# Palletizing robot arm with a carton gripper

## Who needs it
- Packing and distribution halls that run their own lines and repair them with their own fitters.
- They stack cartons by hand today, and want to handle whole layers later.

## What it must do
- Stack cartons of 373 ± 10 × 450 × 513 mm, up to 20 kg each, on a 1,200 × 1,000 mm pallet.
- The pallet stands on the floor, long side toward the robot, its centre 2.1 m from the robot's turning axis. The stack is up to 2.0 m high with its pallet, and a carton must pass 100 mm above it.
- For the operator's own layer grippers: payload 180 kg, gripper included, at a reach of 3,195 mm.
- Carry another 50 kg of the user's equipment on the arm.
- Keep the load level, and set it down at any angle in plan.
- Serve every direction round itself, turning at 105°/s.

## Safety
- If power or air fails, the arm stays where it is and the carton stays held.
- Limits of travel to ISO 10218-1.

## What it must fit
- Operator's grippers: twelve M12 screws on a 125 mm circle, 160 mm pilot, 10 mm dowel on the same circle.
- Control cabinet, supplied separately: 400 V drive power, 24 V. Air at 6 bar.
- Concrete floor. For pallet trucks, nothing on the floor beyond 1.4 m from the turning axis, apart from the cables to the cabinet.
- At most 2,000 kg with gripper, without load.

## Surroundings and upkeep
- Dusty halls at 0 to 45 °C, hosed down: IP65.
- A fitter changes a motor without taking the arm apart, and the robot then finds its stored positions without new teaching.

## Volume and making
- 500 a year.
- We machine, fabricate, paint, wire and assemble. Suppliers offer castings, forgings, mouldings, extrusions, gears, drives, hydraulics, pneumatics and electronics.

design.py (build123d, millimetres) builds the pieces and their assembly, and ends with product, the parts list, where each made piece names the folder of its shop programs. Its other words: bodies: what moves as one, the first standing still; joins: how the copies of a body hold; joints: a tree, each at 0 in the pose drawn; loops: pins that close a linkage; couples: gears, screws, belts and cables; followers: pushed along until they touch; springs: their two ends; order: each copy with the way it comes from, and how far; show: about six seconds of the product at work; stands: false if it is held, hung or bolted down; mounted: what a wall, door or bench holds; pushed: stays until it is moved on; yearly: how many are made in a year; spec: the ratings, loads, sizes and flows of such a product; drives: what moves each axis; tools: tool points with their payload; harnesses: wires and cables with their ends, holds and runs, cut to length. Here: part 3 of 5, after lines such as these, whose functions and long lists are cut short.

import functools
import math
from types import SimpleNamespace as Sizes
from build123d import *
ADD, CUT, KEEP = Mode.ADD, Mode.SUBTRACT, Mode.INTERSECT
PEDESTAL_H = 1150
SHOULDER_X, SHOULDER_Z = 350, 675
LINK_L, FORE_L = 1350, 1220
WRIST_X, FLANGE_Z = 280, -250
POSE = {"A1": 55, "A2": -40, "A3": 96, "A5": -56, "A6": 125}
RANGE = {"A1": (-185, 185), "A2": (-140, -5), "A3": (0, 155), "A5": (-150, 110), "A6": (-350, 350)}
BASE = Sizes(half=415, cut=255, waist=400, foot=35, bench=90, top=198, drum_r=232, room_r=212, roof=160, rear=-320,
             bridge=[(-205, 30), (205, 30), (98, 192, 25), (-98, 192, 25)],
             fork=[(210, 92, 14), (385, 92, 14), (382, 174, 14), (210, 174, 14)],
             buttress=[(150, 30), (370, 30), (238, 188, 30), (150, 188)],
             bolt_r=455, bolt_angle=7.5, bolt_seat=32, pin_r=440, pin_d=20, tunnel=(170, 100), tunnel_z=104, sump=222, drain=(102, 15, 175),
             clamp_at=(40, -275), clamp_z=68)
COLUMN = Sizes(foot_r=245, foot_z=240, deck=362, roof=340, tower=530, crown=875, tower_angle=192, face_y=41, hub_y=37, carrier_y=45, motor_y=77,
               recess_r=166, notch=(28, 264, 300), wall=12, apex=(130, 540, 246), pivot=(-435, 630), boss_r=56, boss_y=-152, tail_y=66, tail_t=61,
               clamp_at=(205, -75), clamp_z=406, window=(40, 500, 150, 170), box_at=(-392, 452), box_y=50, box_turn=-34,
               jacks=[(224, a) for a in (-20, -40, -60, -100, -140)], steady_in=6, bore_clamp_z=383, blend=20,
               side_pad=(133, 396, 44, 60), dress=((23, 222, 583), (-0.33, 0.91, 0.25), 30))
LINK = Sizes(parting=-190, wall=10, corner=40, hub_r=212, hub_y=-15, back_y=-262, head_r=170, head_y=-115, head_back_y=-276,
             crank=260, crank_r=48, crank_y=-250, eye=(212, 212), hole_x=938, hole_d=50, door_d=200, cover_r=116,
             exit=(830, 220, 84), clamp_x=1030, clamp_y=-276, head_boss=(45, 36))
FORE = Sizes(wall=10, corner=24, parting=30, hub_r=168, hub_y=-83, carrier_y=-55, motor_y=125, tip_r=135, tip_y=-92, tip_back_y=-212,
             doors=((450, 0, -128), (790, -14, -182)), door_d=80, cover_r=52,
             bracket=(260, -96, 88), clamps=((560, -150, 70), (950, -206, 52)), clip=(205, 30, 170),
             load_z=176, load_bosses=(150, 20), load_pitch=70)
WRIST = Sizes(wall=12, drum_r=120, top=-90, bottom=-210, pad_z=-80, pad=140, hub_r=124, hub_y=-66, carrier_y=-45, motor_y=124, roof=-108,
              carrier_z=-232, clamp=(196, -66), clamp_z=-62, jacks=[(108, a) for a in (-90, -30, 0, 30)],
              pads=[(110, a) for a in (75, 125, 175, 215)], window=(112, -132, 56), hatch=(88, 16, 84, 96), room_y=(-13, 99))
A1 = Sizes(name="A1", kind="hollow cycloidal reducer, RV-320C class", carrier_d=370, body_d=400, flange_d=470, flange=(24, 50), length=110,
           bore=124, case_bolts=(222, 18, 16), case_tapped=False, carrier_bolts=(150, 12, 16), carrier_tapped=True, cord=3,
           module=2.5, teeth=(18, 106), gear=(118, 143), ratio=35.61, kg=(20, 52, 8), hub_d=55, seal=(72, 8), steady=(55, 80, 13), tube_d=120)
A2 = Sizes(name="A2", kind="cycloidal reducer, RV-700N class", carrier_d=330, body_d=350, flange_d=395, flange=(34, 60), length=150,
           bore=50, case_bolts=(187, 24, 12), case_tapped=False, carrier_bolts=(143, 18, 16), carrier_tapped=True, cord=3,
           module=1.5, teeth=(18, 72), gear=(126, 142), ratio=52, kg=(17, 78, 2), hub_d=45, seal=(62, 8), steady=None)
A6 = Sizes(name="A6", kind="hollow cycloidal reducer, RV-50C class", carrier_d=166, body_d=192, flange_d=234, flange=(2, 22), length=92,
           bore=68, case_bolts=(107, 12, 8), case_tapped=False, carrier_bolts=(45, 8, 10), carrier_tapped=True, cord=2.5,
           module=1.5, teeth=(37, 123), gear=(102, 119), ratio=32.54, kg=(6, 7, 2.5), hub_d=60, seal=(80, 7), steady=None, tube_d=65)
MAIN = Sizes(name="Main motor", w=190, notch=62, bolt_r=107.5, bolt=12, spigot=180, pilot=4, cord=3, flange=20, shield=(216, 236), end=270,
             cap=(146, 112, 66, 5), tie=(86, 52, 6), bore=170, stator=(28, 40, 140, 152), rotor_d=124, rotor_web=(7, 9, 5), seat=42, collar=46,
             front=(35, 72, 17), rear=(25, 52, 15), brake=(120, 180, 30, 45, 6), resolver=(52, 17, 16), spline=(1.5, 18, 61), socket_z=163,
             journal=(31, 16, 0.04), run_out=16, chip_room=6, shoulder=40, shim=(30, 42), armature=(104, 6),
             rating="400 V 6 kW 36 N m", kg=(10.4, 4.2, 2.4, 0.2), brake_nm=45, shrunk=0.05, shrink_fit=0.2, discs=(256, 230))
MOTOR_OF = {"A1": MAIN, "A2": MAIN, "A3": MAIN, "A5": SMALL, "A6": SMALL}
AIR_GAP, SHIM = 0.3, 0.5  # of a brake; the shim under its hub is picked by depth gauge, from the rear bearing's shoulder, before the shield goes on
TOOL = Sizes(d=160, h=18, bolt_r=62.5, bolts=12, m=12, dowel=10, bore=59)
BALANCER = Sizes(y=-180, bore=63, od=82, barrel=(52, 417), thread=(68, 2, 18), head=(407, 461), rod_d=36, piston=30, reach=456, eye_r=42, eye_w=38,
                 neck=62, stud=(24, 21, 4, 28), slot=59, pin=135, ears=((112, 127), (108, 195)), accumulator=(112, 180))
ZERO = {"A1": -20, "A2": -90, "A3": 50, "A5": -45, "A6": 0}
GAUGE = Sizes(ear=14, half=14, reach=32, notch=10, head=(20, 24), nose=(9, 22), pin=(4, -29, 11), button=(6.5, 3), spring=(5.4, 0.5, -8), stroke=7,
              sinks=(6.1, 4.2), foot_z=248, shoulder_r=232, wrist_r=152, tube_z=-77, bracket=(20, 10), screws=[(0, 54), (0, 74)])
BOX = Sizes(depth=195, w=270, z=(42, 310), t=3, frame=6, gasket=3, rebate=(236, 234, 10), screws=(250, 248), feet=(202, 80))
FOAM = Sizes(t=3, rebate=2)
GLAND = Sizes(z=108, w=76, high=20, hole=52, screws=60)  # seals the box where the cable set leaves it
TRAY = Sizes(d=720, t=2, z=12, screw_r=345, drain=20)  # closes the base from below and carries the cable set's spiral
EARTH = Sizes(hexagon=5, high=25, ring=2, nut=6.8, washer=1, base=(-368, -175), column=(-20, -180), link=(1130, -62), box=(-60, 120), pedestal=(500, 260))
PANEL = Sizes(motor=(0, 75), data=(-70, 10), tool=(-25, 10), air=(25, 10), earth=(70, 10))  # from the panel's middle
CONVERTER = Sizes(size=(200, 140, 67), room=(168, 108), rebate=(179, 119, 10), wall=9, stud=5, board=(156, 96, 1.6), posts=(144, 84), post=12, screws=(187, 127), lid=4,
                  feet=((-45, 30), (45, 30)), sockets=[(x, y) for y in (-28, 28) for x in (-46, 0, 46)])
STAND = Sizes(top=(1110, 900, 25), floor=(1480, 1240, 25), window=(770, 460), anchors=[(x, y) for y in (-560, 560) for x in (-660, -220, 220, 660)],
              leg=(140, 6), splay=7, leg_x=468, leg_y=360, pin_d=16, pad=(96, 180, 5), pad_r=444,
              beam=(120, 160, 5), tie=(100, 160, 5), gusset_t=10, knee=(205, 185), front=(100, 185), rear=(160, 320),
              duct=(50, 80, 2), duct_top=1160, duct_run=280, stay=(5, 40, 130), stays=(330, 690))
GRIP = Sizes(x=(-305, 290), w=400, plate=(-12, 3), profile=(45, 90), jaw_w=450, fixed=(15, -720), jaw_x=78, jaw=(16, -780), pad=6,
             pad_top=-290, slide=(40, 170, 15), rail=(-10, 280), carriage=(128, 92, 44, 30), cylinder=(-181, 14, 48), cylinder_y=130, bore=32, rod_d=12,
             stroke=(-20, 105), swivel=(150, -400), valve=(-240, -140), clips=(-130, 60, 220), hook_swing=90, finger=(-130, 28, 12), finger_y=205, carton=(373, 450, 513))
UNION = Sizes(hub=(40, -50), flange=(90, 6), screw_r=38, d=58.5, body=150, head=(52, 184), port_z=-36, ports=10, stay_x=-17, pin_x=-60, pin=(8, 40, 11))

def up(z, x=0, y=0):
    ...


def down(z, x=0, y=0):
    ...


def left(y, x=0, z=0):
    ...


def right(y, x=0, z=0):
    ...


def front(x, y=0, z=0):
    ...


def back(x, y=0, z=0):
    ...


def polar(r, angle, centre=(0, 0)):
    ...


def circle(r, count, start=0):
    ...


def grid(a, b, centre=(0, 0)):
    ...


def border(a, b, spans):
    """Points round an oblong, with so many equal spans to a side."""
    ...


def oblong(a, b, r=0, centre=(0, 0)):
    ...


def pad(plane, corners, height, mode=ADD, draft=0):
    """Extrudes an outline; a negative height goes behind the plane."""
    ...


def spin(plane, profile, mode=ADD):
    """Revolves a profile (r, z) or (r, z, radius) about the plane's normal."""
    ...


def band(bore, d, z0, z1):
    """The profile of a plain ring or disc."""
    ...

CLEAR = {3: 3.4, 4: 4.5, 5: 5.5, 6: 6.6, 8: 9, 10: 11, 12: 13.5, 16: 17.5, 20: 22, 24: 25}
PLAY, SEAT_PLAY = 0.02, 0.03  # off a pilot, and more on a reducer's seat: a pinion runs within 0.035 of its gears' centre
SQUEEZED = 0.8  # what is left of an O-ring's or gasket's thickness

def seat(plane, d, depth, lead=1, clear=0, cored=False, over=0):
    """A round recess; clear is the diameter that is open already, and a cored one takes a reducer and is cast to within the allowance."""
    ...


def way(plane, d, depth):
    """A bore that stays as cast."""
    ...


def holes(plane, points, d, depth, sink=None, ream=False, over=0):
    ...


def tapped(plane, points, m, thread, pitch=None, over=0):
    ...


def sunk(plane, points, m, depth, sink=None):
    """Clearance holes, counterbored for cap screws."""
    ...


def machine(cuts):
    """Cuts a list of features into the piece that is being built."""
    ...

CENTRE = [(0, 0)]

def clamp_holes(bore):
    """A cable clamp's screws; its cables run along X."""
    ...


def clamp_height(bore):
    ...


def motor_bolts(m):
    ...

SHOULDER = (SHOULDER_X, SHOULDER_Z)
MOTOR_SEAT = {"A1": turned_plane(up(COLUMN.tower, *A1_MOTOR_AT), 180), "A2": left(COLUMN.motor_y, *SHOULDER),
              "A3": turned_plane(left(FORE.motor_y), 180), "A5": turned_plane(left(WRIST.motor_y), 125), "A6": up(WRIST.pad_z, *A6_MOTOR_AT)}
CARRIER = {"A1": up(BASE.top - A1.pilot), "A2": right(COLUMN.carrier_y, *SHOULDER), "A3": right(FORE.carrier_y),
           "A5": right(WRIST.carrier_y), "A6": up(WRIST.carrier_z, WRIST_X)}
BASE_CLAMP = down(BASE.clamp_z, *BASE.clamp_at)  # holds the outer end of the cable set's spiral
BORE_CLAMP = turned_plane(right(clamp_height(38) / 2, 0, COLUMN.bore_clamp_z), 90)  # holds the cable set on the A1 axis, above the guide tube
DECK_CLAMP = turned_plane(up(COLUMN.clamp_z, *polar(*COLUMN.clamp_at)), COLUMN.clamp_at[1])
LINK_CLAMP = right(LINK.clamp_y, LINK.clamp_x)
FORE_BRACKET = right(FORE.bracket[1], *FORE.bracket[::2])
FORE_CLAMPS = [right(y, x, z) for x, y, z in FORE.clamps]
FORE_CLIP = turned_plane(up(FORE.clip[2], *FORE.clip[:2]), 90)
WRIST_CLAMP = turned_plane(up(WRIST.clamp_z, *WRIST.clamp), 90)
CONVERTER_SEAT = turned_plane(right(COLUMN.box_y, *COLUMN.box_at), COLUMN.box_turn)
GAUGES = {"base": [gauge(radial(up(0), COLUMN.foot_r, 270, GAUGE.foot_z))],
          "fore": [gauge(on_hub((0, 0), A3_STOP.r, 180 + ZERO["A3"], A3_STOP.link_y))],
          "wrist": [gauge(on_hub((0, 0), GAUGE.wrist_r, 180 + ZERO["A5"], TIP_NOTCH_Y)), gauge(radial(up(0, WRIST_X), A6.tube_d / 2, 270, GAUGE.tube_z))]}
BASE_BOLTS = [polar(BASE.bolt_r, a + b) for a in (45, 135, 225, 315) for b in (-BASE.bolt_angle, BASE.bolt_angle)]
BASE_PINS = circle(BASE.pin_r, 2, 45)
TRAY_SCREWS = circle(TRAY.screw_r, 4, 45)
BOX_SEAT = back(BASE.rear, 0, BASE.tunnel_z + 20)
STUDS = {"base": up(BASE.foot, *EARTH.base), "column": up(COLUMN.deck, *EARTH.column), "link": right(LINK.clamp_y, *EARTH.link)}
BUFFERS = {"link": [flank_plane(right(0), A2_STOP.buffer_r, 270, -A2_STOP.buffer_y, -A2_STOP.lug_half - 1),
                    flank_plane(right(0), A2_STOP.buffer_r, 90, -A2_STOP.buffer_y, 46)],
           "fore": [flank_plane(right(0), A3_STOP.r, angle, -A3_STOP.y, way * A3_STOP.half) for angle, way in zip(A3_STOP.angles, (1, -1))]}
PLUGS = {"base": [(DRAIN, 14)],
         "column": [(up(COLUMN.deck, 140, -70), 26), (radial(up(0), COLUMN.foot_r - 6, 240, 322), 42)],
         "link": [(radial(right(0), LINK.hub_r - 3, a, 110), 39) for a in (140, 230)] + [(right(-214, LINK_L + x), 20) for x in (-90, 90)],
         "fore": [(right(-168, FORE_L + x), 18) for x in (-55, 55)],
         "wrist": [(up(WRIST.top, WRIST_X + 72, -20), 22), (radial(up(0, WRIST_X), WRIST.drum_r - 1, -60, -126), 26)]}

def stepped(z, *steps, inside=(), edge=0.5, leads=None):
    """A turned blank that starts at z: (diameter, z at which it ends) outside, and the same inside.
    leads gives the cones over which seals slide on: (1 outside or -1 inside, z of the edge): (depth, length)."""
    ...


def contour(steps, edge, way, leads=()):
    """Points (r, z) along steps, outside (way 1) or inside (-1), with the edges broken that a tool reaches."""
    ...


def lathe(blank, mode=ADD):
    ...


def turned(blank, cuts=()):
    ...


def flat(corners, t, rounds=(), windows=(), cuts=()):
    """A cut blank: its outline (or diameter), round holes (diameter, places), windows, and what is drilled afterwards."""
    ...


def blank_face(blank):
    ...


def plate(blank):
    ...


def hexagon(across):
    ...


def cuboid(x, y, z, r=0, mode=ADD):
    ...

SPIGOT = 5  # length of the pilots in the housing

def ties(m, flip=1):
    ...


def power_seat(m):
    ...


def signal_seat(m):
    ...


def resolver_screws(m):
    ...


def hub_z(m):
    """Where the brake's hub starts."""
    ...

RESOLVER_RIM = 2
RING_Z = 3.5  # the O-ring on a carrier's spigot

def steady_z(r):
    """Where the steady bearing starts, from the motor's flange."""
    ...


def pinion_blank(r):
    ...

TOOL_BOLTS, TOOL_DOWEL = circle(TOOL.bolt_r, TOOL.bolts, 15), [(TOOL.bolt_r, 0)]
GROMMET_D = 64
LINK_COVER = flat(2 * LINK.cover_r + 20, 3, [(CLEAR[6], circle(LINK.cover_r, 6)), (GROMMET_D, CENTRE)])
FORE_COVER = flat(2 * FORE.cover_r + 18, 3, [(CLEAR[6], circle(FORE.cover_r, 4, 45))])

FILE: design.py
def make_link_cover():
    return plate(LINK_COVER)


def make_forearm_cover():
    return plate(FORE_COVER)


def make_grommet():
    return turned(stepped(-5, (GROMMET_D + 6, 0), (GROMMET_D, LINK_COVER.t), (GROMMET_D + 14, 15), inside=[(44, 15)], edge=1.5))


INSERT = {38: 33, 30: 27, 25: 21.5, 18: 18}  # the bore of each clamp's rubber insert, which grips its bundle


def make_cable_clamp(bore):
    """One of a clamp's two like halves."""
    half = clamp_height(bore) / 2
    with BuildPart() as p:
        pad(up(0), oblong(30, bore + 34, 5), half)
        spin(front(-15, 0, half), [(0, 0), *contour([(INSERT[bore], 0, 30)], 2, -1), (0, 30)], CUT)
        machine([holes(up(half), clamp_holes(bore), CLEAR[6], half)])
    return p.part


CABLE_TRAY = flat(TRAY.d, TRAY.t, [(CLEAR[6], TRAY_SCREWS), (TRAY.drain, CENTRE)])


def make_cable_tray():
    return plate(CABLE_TRAY)


BRACKET = Sizes(t=6, r=10, w=80, toe=20, web=-32, high=215, tip=-100, clamp=-78, relief=(16, 24, 184))
BRACKET_CUTS = [tapped(up(BRACKET.high, BRACKET.clamp), clamp_holes(30), 6, BRACKET.t + 2)]


def bracket_relief():
    """The web's lower edge is cut back, so that it clears the link arm until the A3 buffer is squeezed"""
    edge, (deep, z0, z1) = -BRACKET.w / 2, BRACKET.relief
    return [(edge, z0, 0), (edge + deep, z0 + deep, BRACKET.r), (edge + deep, z1 - deep, BRACKET.r), (edge, z1, 0)]


def make_cable_bracket():
    b = BRACKET
    with BuildPart() as p:
        pad(right(b.w / 2), [(b.toe, 0), (b.toe, b.t), (b.web, b.t, b.r), (b.web, b.high, b.r + b.t), (b.tip, b.high), (b.tip, b.high - b.t),
                             (b.web - b.t, b.high - b.t, b.r), (b.web - b.t, 0, b.r + b.t)], b.w)
        pad(front(b.web - b.t), bracket_relief(), b.t, CUT)
        machine([holes(up(b.t), clamp_holes(38), CLEAR[6], b.t), *BRACKET_CUTS])
    return p.part


# The connector box lies on the base's rear face: its X runs across, Y up, Z backward.
BOX_H, BOX_MID = BOX.z[1] - BOX.z[0], sum(BOX.z) / 2
BOX_WINDOW = oblong(*BASE.tunnel, 16, (0, BASE.tunnel_z - BOX_MID))
GLAND_AT = (0, GLAND.z - BOX_MID)
GLAND_CUTS = [tapped(down(0), grid(GLAND.screws, GLAND.screws, (0, -GLAND_AT[1])), 5, BOX.t + 2)]
BOX_FEET = grid(*BOX.feet, (0, BOX_SEAT.origin.Z - BOX_MID))
PANEL_SCREWS = border(*BOX.screws, 3)
BOX_EARTH = back(BOX.w / 2 - BOX.t, *EARTH.box)
BOX_DECK = flat([(-BOX.w / 2 + BOX.t, BOX.t, BOX.t), (BOX.w / 2 - BOX.t, BOX.t, BOX.t), (BOX.w / 2 - BOX.t, BOX.depth), (-BOX.w / 2 + BOX.t, BOX.depth)], BOX.t)
BOX_FRAME = flat(oblong(BOX.w, BOX_H, 3), BOX.frame, windows=[oblong(BOX.w - 50, BOX_H - 50, 8)], cuts=[tapped(up(BOX.frame), PANEL_SCREWS, 6, BOX.frame + 2)])
BOX_GASKET = flat(oblong(232, 134, 0, (0, BASE.tunnel_z + 6 - BOX_MID)), BOX.gasket, [(CLEAR[8], BOX_FEET)], [BOX_WINDOW])
PANEL_GASKET = flat(oblong(*BOX.rebate), FOAM.t, windows=BOX_FRAME.windows)
SOCKET_SCREWS = grid(130, 32, PANEL.motor)  # heavy-duty connector, size 24 B
CONNECTOR_PANEL = flat(oblong(BOX.w, BOX_H, 3), 4, [(CLEAR[6], PANEL_SCREWS), (CLEAR[8], [PANEL.earth])], [oblong(112, 35, 3, PANEL.motor)],
                       [tapped(up(4), SOCKET_SCREWS, 4, 6), tapped(up(4), [PANEL.data, PANEL.tool, PANEL.air], 16, 7, 1.5)])


def make_box_shell():
    with BuildPart() as p:
        w, t = BOX.w / 2, BOX.t
        pad(right(BOX_H / 2), [(-w, BOX.depth), (-w, 0, 2 * t), (w, 0, 2 * t), (w, BOX.depth), (w - t, BOX.depth), (w - t, t, t), (t - w, t, t), (t - w, BOX.depth)], BOX_H)
        machine([holes(up(t), BOX_FEET, CLEAR[8], t), holes(up(t), [GLAND_AT], GLAND.hole, t), holes(BOX_EARTH, CENTRE, CLEAR[8], t), *GLAND_CUTS])
    return p.part


def make_box_deck():
    return plate(BOX_DECK)


def make_cable_gland():
    # Each cable has a rubber insert of its own; they are drawn as one bore
    g = GLAND
    with BuildPart() as p:
        pad(up(0), oblong(g.w, g.w, 8), g.high)
        spin(Plane.XY, [(0, 0), *contour([(INSERT[38], 0, g.high)], 2, -1), (0, g.high)], CUT)
        machine([holes(up(g.high), grid(g.screws, g.screws), CLEAR[5], g.high)])
    return p.part


def make_box_frame():
    with BuildPart() as p:
        add(plate(BOX_FRAME))
        pad(up(BOX.frame), oblong(*BOX.rebate), -FOAM.rebate, CUT)
    return p.part


def make_box_gasket():
    return plate(BOX_GASKET)


def make_panel_gasket():
    return plate(PANEL_GASKET)


def make_connector_panel():
    return plate(CONNECTOR_PANEL)


def make_motor_socket():
    with BuildPart() as p:
        pad(up(0), oblong(140, 43, 4), 4)
        pad(up(4), oblong(120, 43, 5), 24)
        pad(up(-10), oblong(108, 33, 3), 10)
        machine([holes(up(4), grid(130, 32), CLEAR[4], 4)])
    return p.part


def make_motor_plug():
    with BuildPart() as p:
        pad(up(28), oblong(120, 43, 5), 56, draft=3)
        spin(front(50, 0, 58), band(0, 32, 0, 32))
    return p.part


def make_panel_socket():
    with BuildPart() as p:
        lathe(stepped(-8, (16, 0), (12, 14), edge=0))
        pad(up(0), hexagon(19), 4)
    return p.part


def make_air_fitting():
    with BuildPart() as p:
        lathe(stepped(-14, (16, 0), (15, 18), edge=0))
        pad(up(0), hexagon(19), 6)
        spin(Plane.XY, band(0, 6, -14, 18), CUT)
    return p.part


def make_earth_nut():
    with BuildPart() as p:
        pad(up(0), hexagon(13), EARTH.nut)
        spin(Plane.XY, band(0, 8, 0, EARTH.nut), CUT)
    return p.part


def make_earth_stud(length):
    with BuildPart() as p:
        lathe(stepped(-length, (8, EARTH.high)))
        pad(up(0), hexagon(13), EARTH.hexagon)
    return p.part


LID_SCREWS = border(*CONVERTER.screws, 2)


def converter_cuts():
    c = CONVERTER
    return [tapped(up(c.size[2]), LID_SCREWS, 4, 10), tapped(up(c.wall), grid(*c.posts), 3, c.stud + 1), holes(up(c.wall), c.feet, CLEAR[8], c.wall)]


def make_converter_box():
    c = CONVERTER
    with BuildPart() as p:
        pad(up(0), oblong(*c.size[:2], 8), c.size[2])
        pad(up(c.wall), oblong(*c.room, 10), c.size[2], CUT)
        pad(up(c.size[2]), oblong(*c.rebate), -FOAM.rebate, CUT)
        machine(converter_cuts())
    return p.part


CONVERTER_LID = flat(oblong(*CONVERTER.size[:2], 8), CONVERTER.lid, [(CLEAR[4], LID_SCREWS)],
                     cuts=[tapped(up(CONVERTER.lid), CONVERTER.sockets, 16, 7, 1.5)])
CONVERTER_GASKET = flat(oblong(*CONVERTER.rebate), FOAM.t, windows=[oblong(*CONVERTER.room, 10)])


def make_converter_lid():
    return plate(CONVERTER_LID)


def make_converter_gasket():
    return plate(CONVERTER_GASKET)


def make_converter_board():
    """Resolver-to-digital converter; it keeps the zeroing data."""
    return plate(flat(oblong(*CONVERTER.board[:2]), CONVERTER.board[2], [(3.2, grid(*CONVERTER.posts))]))


BOARD_POST_CUTS = [tapped(up(CONVERTER.post), CENTRE, 3, 6)]


def make_board_post():
    with BuildPart() as p:
        lathe(stepped(-CONVERTER.stud, (3, 0), edge=0))
        pad(up(0), hexagon(5.5), CONVERTER.post)
        machine(BOARD_POST_CUTS)
    return p.part


# ================================================================ pedestal
PLATE_Z = PEDESTAL_H - STAND.pad[2] - STAND.top[2]
LEG_H = PLATE_Z - STAND.floor[2]
SPLAY = math.tan(math.radians(STAND.splay))
LEG_L = LEG_H * math.hypot(1, SPLAY)
LEG_INSIDE = STAND.leg_x - STAND.leg[0] / 2 * math.hypot(1, SPLAY)  # x of a leg's inner face under the top plate
BEAM_L = 2 * LEG_INSIDE + STAND.beam[1] * SPLAY
TIE_L = 2 * STAND.leg_y - STAND.leg[0]
DUCT_MITRE = (90 - STAND.splay) / 2
FLOOR_PLATE = flat(oblong(*STAND.floor[:2], 10), STAND.floor[2], [(24, STAND.anchors)], [oblong(*STAND.window, 25)])
TOP_PLATE = flat(oblong(*STAND.top[:2], 10), STAND.top[2],
                 cuts=[tapped(up(STAND.top[2]), BASE_BOLTS, 24, STAND.top[2] + 6), holes(up(STAND.top[2]), BASE_PINS, STAND.pin_d, STAND.top[2] + 4, ream=True),
                       tapped(up(STAND.top[2]), [EARTH.pedestal], 8, 13)])


# The base stands on four pads that are faced in one plane after welding; water leaves its inside between them
FOOT_PAD = flat(oblong(*STAND.pad[:2], 10, (STAND.pad_r, 0)), STAND.pad[2],
                cuts=[tapped(up(STAND.pad[2]), [polar(BASE.bolt_r, side * BASE.bolt_angle) for side in (-1, 1)], 24, STAND.pad[2] + 6),
                      holes(up(STAND.pad[2]), [(BASE.pin_r, 0)], STAND.pin_d, STAND.pad[2] + 4, ream=True)])


def make_foot_pad():
    return plate(FOOT_PAD)


def make_floor_plate():
    return plate(FLOOR_PLATE)


def make_top_plate():
    return plate(TOP_PLATE)


def tube(w, h, wall, length, start=0, end=0):
    """A hollow section along Z; each end is mitred about Y by its angle."""
    with BuildPart() as p:
        pad(up(-w), oblong(w, h, 2 * wall), length + 2 * w)
        pad(up(-w), oblong(w - 2 * wall, h - 2 * wall, wall), length + 2 * w, CUT)
        a, b = (w * math.tan(math.radians(angle)) for angle in (start, end))
        pad(right(h), [(-w, -a), (w, a), (w, length + b), (-w, length - b)], 2 * h, KEEP)
    return p.part


LEG = (STAND.leg[0], *STAND.leg, LEG_L, -STAND.splay, -STAND.splay)
BEAM = (STAND.beam[1], STAND.beam[0], STAND.beam[2], BEAM_L, STAND.splay, -STAND.splay)
TIE = (*STAND.tie, TIE_L)
DUCT_RISER, DUCT_RUN = (*STAND.duct, STAND.duct_top, DUCT_MITRE, 0), (*STAND.duct, STAND.duct_run, DUCT_MITRE, 0)


def make_leg():
    return tube(*LEG)


def make_beam():
    return tube(*BEAM)

def make_tie_beam():
    return tube(*TIE)


def make_duct_riser():
    return tube(*DUCT_RISER)


def make_duct_run():
    return tube(*DUCT_RUN)


def make_duct_grommet():
    w, h, wall = STAND.duct
    with BuildPart() as p:
        pad(up(0), oblong(w, h, 4), 12)
        pad(up(0), oblong(w - 2 * wall + 1, h - 2 * wall + 1, 3), -18)
        spin(Plane.XY, [(0, -18), *contour([(34, -18, 12)], 3, -1), (0, 12)], CUT)
    return p.part


BASE_PIN = stepped(-22, (STAND.pin_d + 0.05, 0), (BASE.pin_d - 0.04, 22), edge=1)
PIN_FLATS = (14, 20)  # across, long


def make_base_pin():
    return turned(BASE_PIN)


def make_flat_pin():
    """Its flats take up the scatter in the distance to the round pin."""
    with BuildPart() as p:
        lathe(BASE_PIN)
        for side in (-1, 1):
            pad(up(BASE_PIN.outside[1][2]), oblong(10, 24, 0, (side * (PIN_FLATS[0] / 2 + 5), 0)), -PIN_FLATS[1], CUT)
    return p.part


def make_duct_stay():
    with BuildPart() as p:
        pad(up(0), oblong(*STAND.stay[:2]), STAND.stay[2])
    return p.part


def gusset(run, rise):
    """Its corner lies where the leg's inner face meets the beam (rise below 0) or the floor plate."""
    return flat([(0, 0), (-run, 0), (-run, math.copysign(8, rise)), (-rise * SPLAY - 8, rise), (-rise * SPLAY, rise)], STAND.gusset_t)


KNEE_GUSSET, FRONT_GUSSET, REAR_GUSSET = gusset(STAND.knee[0], -STAND.knee[1]), gusset(*STAND.front), gusset(*STAND.rear)


def make_knee_gusset():
    return plate(KNEE_GUSSET)


def make_front_gusset():
    return plate(FRONT_GUSSET)


def make_rear_gusset():
    return plate(REAR_GUSSET)


# ================================================================ gripper; its guides, cylinders and valves
GRIP_L, GRIP_MID = GRIP.x[1] - GRIP.x[0], sum(GRIP.x) / 2
PROFILE_Y, PROFILE_Z = (GRIP.w - GRIP.profile[0]) / 2, GRIP.plate[0] - GRIP.profile[1] / 2
RAIL_Z = GRIP.plate[0] - GRIP.profile[1]
SLIDE_Z = RAIL_Z - GRIP.carriage[3] - GRIP.slide[2]
ROD_Z = GRIP.plate[0] - GRIP.cylinder[2] / 2
PUSH_X = GRIP.slide[0] + 5
PROFILE_SCREWS, RAIL_SCREWS = (-270, -100, 90, 260), range(GRIP.rail[0] + 25, GRIP.rail[1], 60)
CYLINDER_SCREWS = [(GRIP.cylinder[0] + 12, 0), (GRIP.cylinder[1] - 12, 0)]
VALVE_SCREWS = [(GRIP.valve[0] + 15, 0), (GRIP.valve[1] - 15, 0)]
UNION_SCREWS, STAY_SCREWS = circle(UNION.screw_r, 4, 45), [(UNION.stay_x, y) for y in (-8, 8)]
CORES = [(0, side * GRIP.profile[1] / 4) for side in (-1, 1)]
CARRIAGE_SCREWS = grid(50, 32, (GRIP.carriage[0], 0))
JAW_SCREWS, PUSH_SCREWS = (-125, -75, -25, 25, 75, 125), (-120, -40, 40, 120)
SWIVEL = Sizes(r=46, half=102, y=(22, 130), foot=(13, 22))  # two pistons of 83 on a rack each
SWIVEL_SCREWS, HOOK_SCREWS = grid(80, 2 * SWIVEL.half + SWIVEL.foot[1], (sum(SWIVEL.y) / 2, GRIP.swivel[1])), circle(20, 4, 45)


def both_sides(points, y):
    return [(a, b + side * y) for side in (-1, 1) for a, b in points]


def grip_plate_cuts():
    top, thick = up(GRIP.plate[1]), GRIP.plate[1] - GRIP.plate[0]
    return [seat(top, TOOL.d + SEAT_PLAY, GRIP.plate[1], 0.5, TOOL.bore), holes(up(0), TOOL_DOWEL, TOOL.dowel, thick - 7, ream=True)]


GRIP_PLATE = flat(oblong(GRIP_L, GRIP.w, 3, (GRIP_MID, 0)), GRIP.plate[1] - GRIP.plate[0],
                  [(TOOL.bore, CENTRE), (CLEAR[TOOL.m], TOOL_BOLTS)],
                  cuts=[holes(up(GRIP.plate[1]), both_sides([(x, 0) for x in PROFILE_SCREWS], PROFILE_Y) + VALVE_SCREWS, CLEAR[8], 16),
                        holes(up(GRIP.plate[1]), both_sides(CYLINDER_SCREWS, GRIP.cylinder_y), CLEAR[6], 16), tapped(up(GRIP.plate[1]), UNION_SCREWS, 5, 17)])


def make_gripper_plate():
    with BuildPart() as p:
        extrude(up(GRIP.plate[0]) * blank_face(GRIP_PLATE), GRIP_PLATE.t)
        machine(GRIP_PLATE.cuts + grip_plate_cuts())
    return p.part


def profile_outline():
    """A slot along each side, and solid lands above and below for the screws."""
    w, h = GRIP.profile[0] / 2, GRIP.profile[1] / 2
    side = [(w, -h, 3), (w, -5), (w - 4, -5), (w - 4, -10, 1), (w - 12, -10, 2), (w - 12, 10, 2), (w - 4, 10, 1), (w - 4, 5), (w, 5), (w, h, 3)]
    return side + [(-x, -y, *r) for x, y, *r in side]


PROFILE_SECTION = flat(profile_outline(), GRIP_L, [(8.5, CORES)], [oblong(8, 26, 3, p) for p in grid(24, 54)] + [oblong(12, 24, 3)])
# Along Z, with its Y upward.
PROFILE_CUTS = [tapped(left(GRIP.profile[1] / 2), [(0, GRIP.x[0] - x) for x in PROFILE_SCREWS], 8, 17),
                tapped(right(-GRIP.profile[1] / 2), [(0, x - GRIP.x[0]) for x in RAIL_SCREWS], 5, 12), tapped(down(0), CORES, 10, 22),
                tapped(back(-GRIP.profile[0] / 2), [(30, x - GRIP.x[0]) for x in GRIP.clips], 4, 8)]


def make_frame_profile():
    with BuildPart() as p:
        extrude(blank_face(PROFILE_SECTION), GRIP_L)
        machine(PROFILE_CUTS)
    return p.part


def upright(half, z0, z1):
    return [(-half, z0, 6), (half, z0, 6), (half, z1, 3), (-half, z1, 3)]


FIXED_JAW_SCREWS = [(side * PROFILE_Y, PROFILE_Z + z) for side in (-1, 1) for _, z in CORES]
CHEEK = Sizes(t=16, w=70, bottom=-170, slot_xs=(22, 50), jaw_zs=(-115, -155))
SLOT_SCREWS = [(GRIP.x[0] + x, PROFILE_Z) for x in CHEEK.slot_xs]
CHEEK_SCREWS = [(side * (GRIP.w + CHEEK.t) / 2, z) for side in (-1, 1) for z in CHEEK.jaw_zs]
JAW_CHEEK = flat([(GRIP.x[0] + x, z, r) for x, z, r in ((0, CHEEK.bottom, 0), (CHEEK.w / 2, CHEEK.bottom, 6), (CHEEK.w, RAIL_Z, 20), (CHEEK.w, GRIP.plate[0], 6), (0, GRIP.plate[0], 0))],
                 CHEEK.t, cuts=[holes(up(CHEEK.t), SLOT_SCREWS, CLEAR[8], CHEEK.t + 1), tapped(back(GRIP.x[0], 0, CHEEK.t / 2), [(-z, 0) for z in CHEEK.jaw_zs], 8, 18)])
FIXED_JAW = flat(upright(GRIP.jaw_w / 2, GRIP.fixed[1], GRIP.plate[1]), GRIP.fixed[0], [(CLEAR[10], FIXED_JAW_SCREWS)], [oblong(90, 50, 12, (0, -50))],
                 [holes(up(GRIP.fixed[0]), CHEEK_SCREWS, CLEAR[8], GRIP.fixed[0] + 1)])
MOVING_JAW = flat(upright(GRIP.jaw_w / 2, GRIP.jaw[1], SLIDE_Z), GRIP.jaw[0],
                  cuts=[tapped(left(SLIDE_Z, 0, GRIP.jaw[0] / 2), [(y, 0) for y in JAW_SCREWS], 8, 18), tapped(up(GRIP.jaw[0]), SWIVEL_SCREWS, 8, GRIP.jaw[0] + 3)])
JAW_PAD = flat(oblong(GRIP.jaw_w - 10, GRIP.pad_top - GRIP.fixed[1], 6), GRIP.pad)
SLIDE_PLATE = flat(oblong(GRIP.slide[1] - GRIP.slide[0], GRIP.jaw_w, 4, (sum(GRIP.slide[:2]) / 2, 0)), GRIP.slide[2],
                   cuts=[holes(up(GRIP.slide[2]), both_sides(CARRIAGE_SCREWS, PROFILE_Y), CLEAR[5], 16),
                         holes(up(GRIP.slide[2]), [(PUSH_X + 7.5, y) for y in PUSH_SCREWS], CLEAR[8], 16),
                         holes(up(GRIP.slide[2]), [(GRIP.jaw_x + GRIP.jaw[0] / 2, y) for y in JAW_SCREWS], CLEAR[8], 16)])
PUSH_PLATE = flat(upright(148, SLIDE_Z + GRIP.slide[2], ROD_Z + 10), 15,
                  cuts=[holes(up(15), [(side * GRIP.cylinder_y, ROD_Z) for side in (-1, 1)], CLEAR[8], 16),
                        tapped(right(SLIDE_Z + GRIP.slide[2], 0, 7.5), [(y, 0) for y in PUSH_SCREWS], 8, 18)])
CARTON_Z = GRIP.pad_top - GRIP.carton[2]
HOOK_X, HOOK_RAIL = GRIP.jaw_x + 22, 25
HOOK_ARM = flat([(HOOK_X - 12, CARTON_Z), (HOOK_X + 12, CARTON_Z), (GRIP.swivel[0] + 18, CARTON_Z + 14, 20), (GRIP.swivel[0] + 32, GRIP.swivel[1] + 32, 26),
                 (GRIP.swivel[0] - 32, GRIP.swivel[1] + 32, 26), (GRIP.swivel[0] - 14, CARTON_Z + 36, 12), (HOOK_X - 12, CARTON_Z + 14)],
                GRIP.finger[2], [(CLEAR[8], [(GRIP.swivel[0] + x, GRIP.swivel[1] + z) for x, z in HOOK_SCREWS])])
HOOK_FINGER = flat([(GRIP.finger[0], CARTON_Z, 5), (GRIP.finger[0], CARTON_Z - GRIP.finger[1], 5), (HOOK_X - HOOK_RAIL / 2, CARTON_Z - GRIP.finger[1]),
                    (HOOK_X - HOOK_RAIL / 2, CARTON_Z)], GRIP.finger[2])


def make_fixed_jaw():
    return plate(FIXED_JAW)


def make_jaw_cheek():
    return plate(JAW_CHEEK)


SLOT_NUT_CUTS = [tapped(up(-0.5), CENTRE, 8, 10)]


def make_slot_nut():
    with BuildPart() as p:
        side = [(4.8, -0.5), (4.8, -4), (9.5, -4, 1), (9.5, -10.5, 2)]
        pad(front(-10), side + [(-y, *rest) for y, *rest in side[::-1]], 20)
        machine(SLOT_NUT_CUTS)
    return p.part


def make_profile_cap():
    with BuildPart() as p:
        pad(up(0), oblong(*GRIP.profile, 3), 4)
        for core in CORES:
            spin(up(0, *core), band(0, 8.55, -10, 0))
    return p.part


def make_moving_jaw():
    return plate(MOVING_JAW)


def make_jaw_pad():
    return plate(JAW_PAD)


def make_slide_plate():
    return plate(SLIDE_PLATE)


def make_push_plate():
    return plate(PUSH_PLATE)


def make_hook_arm():
    return plate(HOOK_ARM)


def make_hook_finger():
    return plate(HOOK_FINGER)


def make_hook_rail():
    with BuildPart() as p:
        pad(up(-GRIP.jaw_w / 2), oblong(HOOK_RAIL, HOOK_RAIL), GRIP.jaw_w)
    return p.part


def rail_section(play=0):
    side = [(10 + play, 0), (10 + play, -7 - play), (7.5 + play, -9 - play), (7.5 + play, -11 + play), (10 + play, -13 + play), (10 + play, -17.5 - play)]
    return side + [(-y, z) for y, z in side[::-1]]


def make_guide_rail():
    with BuildPart() as p:
        pad(front(GRIP.rail[0]), rail_section(), GRIP.rail[1] - GRIP.rail[0])
        machine([sunk(down(-17.5), [(x, 0) for x in RAIL_SCREWS], 5, 18, 7.5)])
    return p.part


CARRIAGE_CUTS = [tapped(down(-GRIP.carriage[3]), CARRIAGE_SCREWS, 5, 8)]


def make_guide_carriage():
    x, length, wide, high = GRIP.carriage
    with BuildPart() as p:
        cuboid((x - length / 2, x + length / 2), (-wide / 2, wide / 2), (-high, -4.6), 2)
        pad(front(x - length), rail_section(0.04), 2 * length, CUT)
        machine(CARRIAGE_CUTS)
    return p.part


CYLINDER_CUTS = [tapped(up(GRIP.cylinder[2] / 2), CYLINDER_SCREWS, 6, 12)]
ROD_END_CUTS = [tapped(front(PUSH_X), CENTRE, 8, 14)]
PISTON_X, PISTON_L = GRIP.cylinder[0] + 25 - GRIP.stroke[0], 20


def make_cylinder_barrel():
    x0, x1, w = GRIP.cylinder
    with BuildPart() as p:
        pad(front(x0), oblong(w, w, 6), x1 - x0)
        spin(front(PISTON_X), band(0, GRIP.bore, GRIP.stroke[0], PISTON_L + GRIP.stroke[1]), CUT)
        spin(front(PISTON_X), band(0, GRIP.rod_d + 0.1, 0, 200), CUT)
        machine(CYLINDER_CUTS)
    return p.part


def make_cylinder_rod():
    with BuildPart() as p:
        spin(front(PISTON_X), band(0, GRIP.bore - 0.1, 0, PISTON_L))
        spin(front(PISTON_X), band(0, GRIP.rod_d, PISTON_L, PUSH_X - PISTON_X))
        machine(ROD_END_CUTS)
    return p.part


# A push-button valve on each of the four working lines lets the trapped air out by hand.
BLEED_PORTS = tapped(left(36, sum(GRIP.valve) / 2, -44), [(x, 0) for x in (-36, -12, 12, 36)], 5, 7)
VALVE_CUTS = [tapped(up(0), VALVE_SCREWS, 8, 12), BLEED_PORTS]


def make_valve_block():
    x0, x1 = GRIP.valve
    with BuildPart() as p:
        cuboid((x0, x1), (-36, 36), (-56, 0), 3)
        for y in (-30, 4):
            cuboid((x0 + 6, x1 - 6), (y, y + 26), (-84, -56), 2)
        machine(VALVE_CUTS)
    return p.part


UNION_HEAD_CUTS = [tapped(up(UNION.head[1]), STAY_SCREWS, 4, 8)]
UNION_STAY = flat([(UNION.stay_x + 7, -15, 3), (UNION.stay_x + 7, 15, 3), (UNION.pin_x - 11, 10, 5), (UNION.pin_x - 11, -10, 5)], 3,
                  [(CLEAR[4], STAY_SCREWS)], [oblong(11, UNION.pin[0] + 0.2, 3, (UNION.pin_x, 0))])


def union_spindle(play=0):
    # The spindle's ball bearings are one rib, which runs in a groove of the body
    return [(30 + play, UNION.body - 24 - play), (42 + play, UNION.body - 10 + play), (30 + play, UNION.body + 0.1 - play)]


def make_union_body():
    u, seat_z = UNION, GRIP.plate[0]
    blank = stepped(u.hub[1], (u.hub[0], seat_z - u.flange[1]), (u.flange[0], seat_z), (u.d, 0), (u.d - 2.5, u.body), inside=[(0, u.body - 40), *union_spindle(0.1)])
    return turned(blank, [holes(up(seat_z), UNION_SCREWS, CLEAR[5], u.flange[1])])


def make_union_head():
    return turned(stepped(UNION.body - 39.9, *union_spindle(), UNION.head), UNION_HEAD_CUTS)


def make_union_stay():
    return plate(UNION_STAY)


def make_swivel_body():
    s, (x, z), face = SWIVEL, GRIP.swivel, GRIP.jaw_x + GRIP.jaw[0]
    with BuildPart() as p:
        cuboid((face, face + s.foot[0]), s.y, (z - s.half - s.foot[1], z + s.half + s.foot[1]))
        cuboid((face, x + s.r), s.y, (z - s.half, z + s.half), 12)
        machine([seat(right(s.y[0], x, z), 50.1, 30, 0), holes(front(face + s.foot[0]), SWIVEL_SCREWS, CLEAR[8], s.foot[0])])
    return p.part


SWIVEL_CUTS = [tapped(right(GRIP.finger[2] / 2, *GRIP.swivel), HOOK_SCREWS, 8, 15)]


def make_swivel_flange():
    with BuildPart() as p:
        spin(left(GRIP.finger[2] / 2, *GRIP.swivel), [(0, 0), (32, 0), (32, 15), (25, 15), (25, 45.9), (0, 45.9)])
        machine(SWIVEL_CUTS)
    return p.part


def make_hose_clip():
    with BuildPart() as p:
        cuboid((-8, 8), (-7, 26), (0, 18), 2)
        spin(front(-8, 15, 9), band(0, 13, 0, 16), CUT)
        machine([sunk(up(18), CENTRE, 4, 18, 8)])
    return p.part


def make_carton():
    with BuildPart() as p:
        Box(*GRIP.carton, align=(Align.MIN, Align.CENTER, Align.MIN))
        fillet(p.edges(), 4)
    return p.part


# ================================================================ where the links stand
def swing(axis):
    return Rot(0, POSE[axis], 0)


ON_BASE = Pos(0, 0, PEDESTAL_H) * Rot(0, 0, 180)
ON_COLUMN = ON_BASE * Rot(0, 0, POSE["A1"])
ON_LINK = ON_COLUMN * Pos(SHOULDER_X, 0, SHOULDER_Z) * swing("A2")
ON_FORE = ON_LINK * Pos(LINK_L, 0, 0) * swing("A3")
ON_WRIST = ON_FORE * Pos(FORE_L, 0, 0) * swing("A5")
ON_TOOL = ON_WRIST * Pos(WRIST_X, 0, FLANGE_Z) * Rot(0, 0, POSE["A6"])
FRAME = {"base": ON_BASE, "column": ON_COLUMN, "link": ON_LINK, "fore": ON_FORE, "wrist": ON_WRIST, "tool": ON_TOOL}
ON_BOX = ON_BASE * back(BASE.rear - SQUEEZED * BOX_GASKET.t, 0, BOX_MID).location
ON_PANEL = ON_BOX * Pos(0, 0, BOX.depth + BOX.frame + CONNECTOR_PANEL.t)
ON_GLAND = ON_BOX * Pos(*GLAND_AT, BOX.t)
ON_EARTH = {name: FRAME[name] * plane.location for name, plane in STUDS.items()} | {
    "panel": ON_PANEL * down(-CONNECTOR_PANEL.t, *PANEL.earth).location, "box": ON_BOX * BOX_EARTH.location, "pedestal": Pos(*EARTH.pedestal, PLATE_Z + STAND.top[2])}
ON_CONVERTER = ON_COLUMN * CONVERTER_SEAT.location
ON_LID = ON_CONVERTER * Pos(0, 0, CONVERTER.size[2] + CONVERTER.lid)
FLIP = Rot(180, 0, 0)


def ring_place(name, level):
    """The face under the first (0) or second (1) ring on an earth stud, or under the one outside its wall (-1)."""
    if level < 0:
        return ON_EARTH[name] * FLIP * Pos(0, 0, (BOX.t if name == "box" else CONNECTOR_PANEL.t) + EARTH.washer + EARTH.nut)
    return ON_EARTH[name] * Pos(0, 0, EARTH.hexagon + level * (EARTH.ring + EARTH.nut))


def crank_from_pivot(a2):
    return Vector(*polar(LINK.crank, 90 - a2, SHOULDER)) - Vector(*COLUMN.pivot)


CRANK = crank_from_pivot(POSE["A2"])
ON_BALANCER = ON_COLUMN * Plane((COLUMN.pivot[0], BALANCER.y, COLUMN.pivot[1]), (0, 1, 0), (CRANK.X, 0, CRANK.Y)).location
ON_ROD = ON_BALANCER * Pos(0, 0, CRANK.length)
# For each axis: the body that carries its motor, its reducer's carrier and its reducer's case.
MOUNTS = {"A1": ("column", "base", "column"), "A2": ("column", "column", "link"), "A3": ("fore", "fore", "link"),
          "A5": ("wrist", "wrist", "fore"), "A6": ("wrist", "tool", "wrist")}
ON_MOTOR = {axis: FRAME[MOUNTS[axis][0]] * MOTOR_SEAT[axis].location for axis in MOUNTS}
ON_CARRIER = {axis: FRAME[MOUNTS[axis][1]] * (Pos(0, 0, TOOL.h) if axis == "A6" else CARRIER[axis].location) for axis in MOUNTS}
ON_CASE = {"A1": ON_COLUMN * CARRIER["A1"].location, "A2": ON_LINK * right(COLUMN.carrier_y).location, "A3": ON_LINK * right(FORE.carrier_y, LINK_L).location,
           "A5": ON_FORE * right(WRIST.carrier_y, FORE_L).location, "A6": ON_WRIST * CARRIER["A6"].location}
# How far each motor's power and signal sockets are turned from pointing at its flange.
SOCKET_TURNS = {"A1": (0, 90), "A2": (-40, -90), "A3": (-55, -90), "A5": (50, 90), "A6": (65, 90)}
ON_POWER = {a: ON_MOTOR[a] * power_seat(MOTOR_OF[a]).location * Rot(0, 0, SOCKET_TURNS[a][0]) for a in MOUNTS}
ON_SIGNAL = {a: ON_MOTOR[a] * signal_seat(MOTOR_OF[a]).location * Rot(0, 0, SOCKET_TURNS[a][1]) for a in MOUNTS}
# The cable clamps from the base outward: bore, body, place.
CLAMPS = {"base": (38, "base", ON_BASE * BASE_CLAMP.location), "bore": (38, "column", ON_COLUMN * BORE_CLAMP.location),
          "deck": (30, "column", ON_COLUMN * DECK_CLAMP.location),
          "link": (30, "link", ON_LINK * LINK_CLAMP.location), "elbow": (30, "fore", ON_FORE * FORE_BRACKET.location * Pos(BRACKET.clamp, 0, BRACKET.high)),
          "clip": (18, "fore", ON_FORE * FORE_CLIP.location), "waist": (25, "fore", ON_FORE * FORE_CLAMPS[0].location),
          "tip": (25, "fore", ON_FORE * FORE_CLAMPS[1].location), "wrist": (25, "wrist", ON_WRIST * WRIST_CLAMP.location)}
ON_PROFILES = [ON_TOOL * front(GRIP.x[0], side * PROFILE_Y, PROFILE_Z).location for side in (-1, 1)]
ON_CLIPS = [ON_PROFILES[0] * back(-GRIP.profile[0] / 2).location * Pos(30, x - GRIP.x[0]) * Rot(0, 0, 90) for x in GRIP.clips]
ON_LEG = Pos(STAND.leg_x + LEG_H * SPLAY, 0, STAND.floor[2]) * Rot(0, -STAND.splay, 0)
DUCT_X = ON_LEG.position.X + (STAND.leg[0] / 2 + STAND.stay[2] + STAND.duct[0] / 2) * math.hypot(1, SPLAY) + (STAND.floor[2] - STAND.duct[0] / 2) * SPLAY
ON_DUCT = Pos(DUCT_X, STAND.leg_y, STAND.duct[0] / 2)
ON_RISER, ON_RUN = ON_DUCT * Rot(0, -STAND.splay, 0), ON_DUCT * Plane((0, 0, 0), (0, 0, 1), (1, 0, 0)).location


def at(frame, x=0, y=0, z=0):
    return [round(v, 4) for v in (frame * Pos(x, y, z)).position]


def toward(frame, x=0, y=0, z=0):
    return [round(v, 7) for v in ((frame * Pos(x, y, z)).position - frame.position).normalized()]


# ================================================================ putting it together
# Cap screws are class 10.9. They and the balancer's threads and dog screw get threadlocker, and plugs, ports and the
# motors' housing joints get liquid sealant; neither is drawn or listed as a join
PLACES, BODIES, JOINS, JOINTS, COUPLES, SPRINGS, GROUPS = {}, {"base": []}, [], [], [], [], []


def copy_of(piece, place, body):
    PLACES.setdefault(piece, []).append(place)
    BODIES.setdefault(body, []).append(f"{piece}-{len(PLACES[piece])}")
    return BODIES[body][-1]


class Bench:
    """Steps of assembly. A piece comes from along its own Z unless another way in its frame is given."""

    def __init__(self, body):
        self.body, self.steps = body, []

    def put(self, piece, place, way=(0, 0, 1), travel=60, body=None, joins=()):
        places = place if isinstance(place, list) else [place]
        names = self.unit([(piece, p, body) for p in places], way, travel)
        JOINS.extend([name, other, how] for name in names for other, how in joins)
        return names[0]

    def unit(self, parts, way=(0, 0, 1), travel=60):
        names = [copy_of(piece, place, body or self.body) for piece, place, body in parts]
        self.steps.append({"put": names, **({"from": toward(parts[0][1], *way), "travel": travel} if self.steps else {})})
        return names

    def screws(self, frame, points, m, length, body=None):
        return self.put(f"Screw M{m}x{length}", [frame * Pos(*p) for p in points], travel=length + 4, body=body)

    def o_ring(self, mouth, bore, cord, body=None):
        self.put(f"O-ring {bore}x{cord}", mouth * Pos(0, 0, -SQUEEZED * cord / 2), travel=12, body=body)

    def seal(self, floor, bore, d, wide, housing):
        self.put(f"Lip seal {bore}x{d}x{wide}", floor, travel=30, joins=[(housing, "press")])

    def bearing(self, size, place, inner_body, way=(0, 0, 1), outer_body=None):
        name = "Bearing {}x{}x{}".format(*size)
        return self.unit([(f"{name} outer ring", place, outer_body), (f"{name} inner ring", place, inner_body)], way, 60)

    def mount(self, name, bench, frame=Location(), way=(0, 0, 1), travel=200):
        GROUPS.append({"group": name, "steps": bench.steps})
        self.steps.append({"put": [f"@{name}"], **({"from": toward(frame, *way), "travel": travel} if self.steps else {})})

    def close_clamp(self, name):
        bore, body, place = CLAMPS[name]
        top = place * Pos(0, 0, clamp_height(bore))
        CLAMP_COPY[name] = self.put(f"Cable clamp {bore}", top * FLIP, (0, 0, -1), 30, body)
        self.screws(top, clamp_holes(bore), 6, 45 if name == "elbow" else {38: 60, 30: 50, 25: 45, 18: 40}[bore], body)

    def earth_bolt(self, name, wall):
        """Its hexagon bears on bare metal inside, and a sealing washer closes the hole outside."""
        EARTH_COPY[name] = self.put("Earth bolt", ON_EARTH[name], travel=30)
        if name == "box":
            self.steps[-1] = {"put": [EARTH_COPY[name]], "path": [[70 * v for v in toward(ON_EARTH[name], 0, 0, 1)], [BOX.depth * v for v in toward(ON_BOX, 0, 0, 1)]]}
        outside = ON_EARTH[name] * FLIP * Pos(0, 0, wall)
        self.put("Sealing washer", outside, travel=30)
        self.put("Earth nut", outside * Pos(0, 0, EARTH.washer), travel=30)

    def earth_nuts(self, name, *levels, body=None):
        for level in levels:
            self.put("Earth nut", ring_place(name, level) * Pos(0, 0, EARTH.ring), travel=24, body=body)

    def fittings(self, body):
        for piece, planes in (("Buffer", BUFFERS.get(body, [])), ("Oil plug", [plane for plane, _ in PLUGS[body]])):
            for plane in planes:
                self.put(piece, FRAME[body] * plane.location, travel=16, body=body)
        if body in STUDS:
            EARTH_COPY[body] = self.put("Earth stud", ON_EARTH[body], travel=20, body=body)
        for plane in GAUGES.get(body, []):
            self.cartridge(list(ZERO)[len(SPRINGS)], FRAME[body] * plane.location, body)

    def cartridge(self, axis, place, body):
        g, b, name = GAUGE, Bench(body), f"{axis} gauge"
        b.put("Gauge cartridge", place)
        spring = b.put("Gauge spring", place * Pos(0, 0, g.spring[2]))
        pin = b.put("Gauge pin", place, body=name)
        b.put("Gauge clip", place * Pos(0, 0, -g.nose[1] - 0.6), (-1, 0, 0), 12, name, [(pin, "snap")])
        b.put("Gauge cap", place * Pos(0, 0, g.head[1]), travel=12)
        self.mount(name, b, place, travel=36)
        slide(name, body, name, place, toward(place, z=-1), (0, g.sinks[axis == "A6"]), after={axis: ZERO[axis] - POSE[axis]})
        SPRINGS.append({"copy": spring, "from": [body, at(place, z=g.spring[2])], "to": [name, at(place, z=g.pin[2])]})


CLAMP_COPY, MOTOR_COPY, EARTH_COPY = {}, {}, {}


def hinge(name, on, moves, frame, axis, **words):
    JOINTS.append({"name": name, "type": "hinge", "on": on, "moves": moves, "at": at(frame), "axis": axis, **words})


def slide(name, on, moves, frame, axis, limits, **words):
    JOINTS.append({"name": name, "type": "slide", "on": on, "moves": moves, "at": at(frame), "axis": axis, "range": list(limits), **words})


UPRIGHT, ACROSS = [0, 0, 1], toward(ON_COLUMN, y=1)
for name, parent, child in zip(POSE, FRAME, list(FRAME)[1:]):
    hinge(name, parent, child, FRAME[child], UPRIGHT if name in ("A1", "A6") else ACROSS, range=[limit - POSE[name] for limit in RANGE[name]])


def gear_frames(r):
    """The pinion with a tooth toward its first gear, and each gear with a gap toward the pinion."""
    gap = Rot(0, 0, 180 / r.teeth[1])
    if r.hollow:
        angle = COLUMN.tower_angle if r is A1 else 90
        return Plane(at(ON_MOTOR[r.name]), toward(ON_CASE[r.name], *polar(-1, angle)), UPRIGHT).location, [ON_CASE[r.name] * Rot(0, 0, angle) * gap]
    carrier = ON_CARRIER[r.name]
    return (Plane(at(ON_MOTOR[r.name]), toward(carrier, x=1), ACROSS).location,
            [carrier * Rot(0, 0, a) * Pos(r.centres, 0) * Rot(0, 0, 180) * gap for a in (0, 120, 240)])


def reducer(bench, r, way):
    """Puts a reducer, and couples its gears and its motor's rotor to the axis."""
    axis, (motor_body, carrier_body, case_body) = r.name, MOUNTS[r.name]
    rotor, gears = gear_frames(r)
    line, bodies = UPRIGHT if r.hollow else ACROSS, [f"{axis} gear {k + 1}" for k in range(len(gears))]
    b = Bench(case_body)
    case, carrier, *copies = b.unit([(f"{axis} reducer case", ON_CASE[axis], case_body), (f"{axis} reducer carrier", ON_CARRIER[axis], carrier_body),
                                     *((f"{axis} reducer gear", place, body) for place, body in zip(gears, bodies))])
    if r is not A6:
        carrier_ring(b, r)
    bench.mount(f"{axis} reducer", b, ON_CASE[axis], (0, 0, way), 170)
    hinge(f"{axis} rotor", motor_body, f"{axis} rotor", rotor, line)
    for place, body in zip(gears, bodies):
        hinge(body, motor_body, body, place * Pos(0, 0, r.gear[0]), line)
    COUPLES.append({"follows": bodies[0], "drive": axis, "ratio": r.ratio if r in (A2, A6) else -r.ratio, "between": [copies[0], case if r is A2 else carrier], "unit": True})
    COUPLES.append({"follows": f"{axis} rotor", "drive": bodies[0], "ratio": -r.teeth[1] / r.teeth[0], "between": [f"{axis} pinion-1", copies[0]]})
    for body, name in zip(bodies[1:], copies[1:]):
        COUPLES.append({"follows": body, "drive": f"{axis} rotor", "ratio": -r.teeth[0] / r.teeth[1], "between": [name, f"{axis} pinion-1"]})

def motor(bench, r):
    """Builds an axis' servomotor with its pinion, and bolts it on."""
    axis, m, on = r.name, MOTOR_OF[r.name], ON_MOTOR[r.name]
    body, rotor, turning = MOUNTS[axis][0], f"{axis} rotor", gear_frames(r)[0]
    b, wound, rear, cap = (Bench(body) for _ in range(4))
    b.put(f"{m.name} flange", on)
    _, inner = b.bearing(m.front, on * Pos(0, 0, m.flange + SPIGOT - m.front[2]), rotor)
    shaft = b.put(f"{m.name} shaft", turning, travel=90, body=rotor, joins=[(inner, "press")])
    magnets = b.put(f"{m.name} rotor", turning, travel=220, body=rotor, joins=[(shaft, "press")])
    housing = wound.put(f"{m.name} housing", on)
    stator = wound.put(f"{m.name} stator", on, travel=200, joins=[(housing, "press")])
    power = wound.put("Power socket", ON_POWER[axis], travel=20)
    b.mount(f"{axis} stator", wound, on, travel=260)
    b.screws(on * Pos(0, 0, m.flange - 8) * FLIP, ties(m, -1), m.tie[2], 20)
    b.put(f"{m.name} brake shim", turning * Pos(0, 0, hub_z(m) - SHIM), travel=90, body=rotor)
    hub = b.put(f"{m.name} brake hub", turning, travel=90, body=rotor)
    shield = rear.put(f"{m.name} shield", on)
    rear_outer, rear_inner = rear.bearing(m.rear, on * Pos(0, 0, m.shield[0] - SPIGOT), rotor, (0, 0, -1))
    brake = rear.put(f"{m.name} brake", on, (0, 0, -1), 20)
    rear.screws(on * Pos(0, 0, m.shield[1]), circle(m.brake[3], 3), m.brake[4], 35 if m is MAIN else 30)
    b.mount(f"{axis} shield", rear, on, travel=90)
    b.screws(on * Pos(0, 0, m.shield[0] + 8), ties(m), m.tie[2], 20)
    resolver, target = b.unit([(f"{m.name} resolver stator", on, body), (f"{m.name} resolver rotor", turning, rotor)], travel=30)
    b.screws(on * Pos(0, 0, m.shield[1] + RESOLVER_RIM), resolver_screws(m), 3, 8)
    cap.put(f"{m.name} cap", on)
    signal = cap.put("Signal socket", ON_SIGNAL[axis], travel=24)
    b.mount(f"{axis} cap", cap, on, travel=45)
    b.screws(on * Pos(0, 0, m.shield[1] + 13), circle(m.cap[2], 4, 45), m.cap[3], 20)
    # The press backs the shaft through the cap's middle hole, so the bearings take none of its force.
    b.put(f"{axis} pinion", turning, (0, 0, -1), 70, rotor, [(shaft, "press")])
    b.put("Cap plug", on * Pos(0, 0, m.end), travel=12)
    JOINS.extend([a, c, "press"] for a, c in ((rear_outer, shield), (rear_inner, shaft), (hub, shaft), (target, shaft)))
    bench.o_ring(on, m.spigot, m.cord, body)
    bench.mount(f"{axis} motor", b, on, travel=30 - pinion_blank(r).outside[0][1])
    bench.screws(on * Pos(0, 0, m.flange), motor_bolts(m), m.bolt, 40 if m is MAIN else 25, body)
    MOTOR_COPY[axis] = Sizes(stator=stator, rotor=magnets, brake=brake, hub=hub, resolver=resolver, power=power, signal=signal)


def input_side(bench, r, housing):
    """The pinion's lip seal and, if it is long, its steady bearing, out of which it slides when the motor is changed."""
    bench.seal(ON_MOTOR[r.name] * Pos(0, 0, -MOTOR_OF[r.name].pilot - r.seal[1] - 2), r.hub_d, *r.seal, housing)
    if r.steady:
        outer, _ = bench.bearing(r.steady, ON_MOTOR[r.name] * Pos(0, 0, steady_z(r)), f"{r.name} rotor", (0, 0, -1))
        JOINS.append([outer, housing, "press"])


def carrier_ring(bench, r):
    bench.put(f"O-ring {r.carrier_d - 2 * r.cord + 1:g}x{r.cord}", ON_CARRIER[r.name] * Pos(0, 0, RING_Z), (0, 0, -1), 20, MOUNTS[r.name][1])


def case_ring(bench, r):
    bench.o_ring(ON_CASE[r.name] * Pos(0, 0, r.flange[1]) * FLIP, r.body_d, r.cord, MOUNTS[r.name][2])


def pedestal():
    """MAG fillet welds throughout."""
    b, under = Bench("base"), PLATE_Z
    welds = lambda *names: [(name, "weld") for name in names]
    floor, ends, legs, beams = b.put("Floor plate", Location()), (Location(), Rot(0, 0, 180)), [], []
    for y, foot in ((-STAND.leg_y, "Front gusset"), (STAND.leg_y, "Rear gusset")):
        pair = [b.put("Leg", Pos(0, y) * end * ON_LEG, joins=welds(floor)) for end in ends]
        beam_place = Plane((-BEAM_L / 2, y, under - STAND.beam[1] / 2), (0, 0, 1), (1, 0, 0)).location
        beams.append(b.put("Beam", beam_place, (0, -y, 0), 200, joins=welds(*pair)))
        for end, leg in zip(ends, pair):
            way = (0, 0, -y * toward(end, x=1)[0])
            b.put("Knee gusset", Pos(0, y * 1.12) * end * right(STAND.gusset_t / 2, LEG_INSIDE + STAND.beam[1] * SPLAY, under - STAND.beam[1]).location, way,
                  joins=welds(leg, beams[-1]))
            b.put(foot, Pos(0, y) * end * right(STAND.gusset_t / 2, LEG_INSIDE + LEG_H * SPLAY, STAND.floor[2]).location, way, 100, joins=welds(leg, floor))
        legs.append(pair)
    for side, pair in zip((1, -1), zip(*legs)):
        beams.append(b.put("Tie beam", right(TIE_L / 2, side * (STAND.leg_x + 10), under - STAND.tie[1] / 2).location, (0, 1, 0), 200, joins=welds(*pair)))
    top = b.put("Top plate", Pos(0, 0, under), joins=welds(*legs[0], *legs[1], *beams))
    b.put("Foot pad", [Pos(0, 0, under + STAND.top[2]) * Rot(0, 0, a) for a in range(45, 360, 90)], joins=welds(top))
    stays = [b.put("Duct stay", Pos(0, STAND.leg_y) * ON_LEG * Plane((STAND.leg[0] / 2, 0, z), (0, 0, 1), (1, 0, 0)).location, joins=welds(legs[1][0])) for z in STAND.stays]
    riser = b.put("Duct riser", ON_RISER, (1, 0, 0), joins=welds(*stays))
    b.put("Duct run", ON_RUN, joins=welds(riser))
    return b
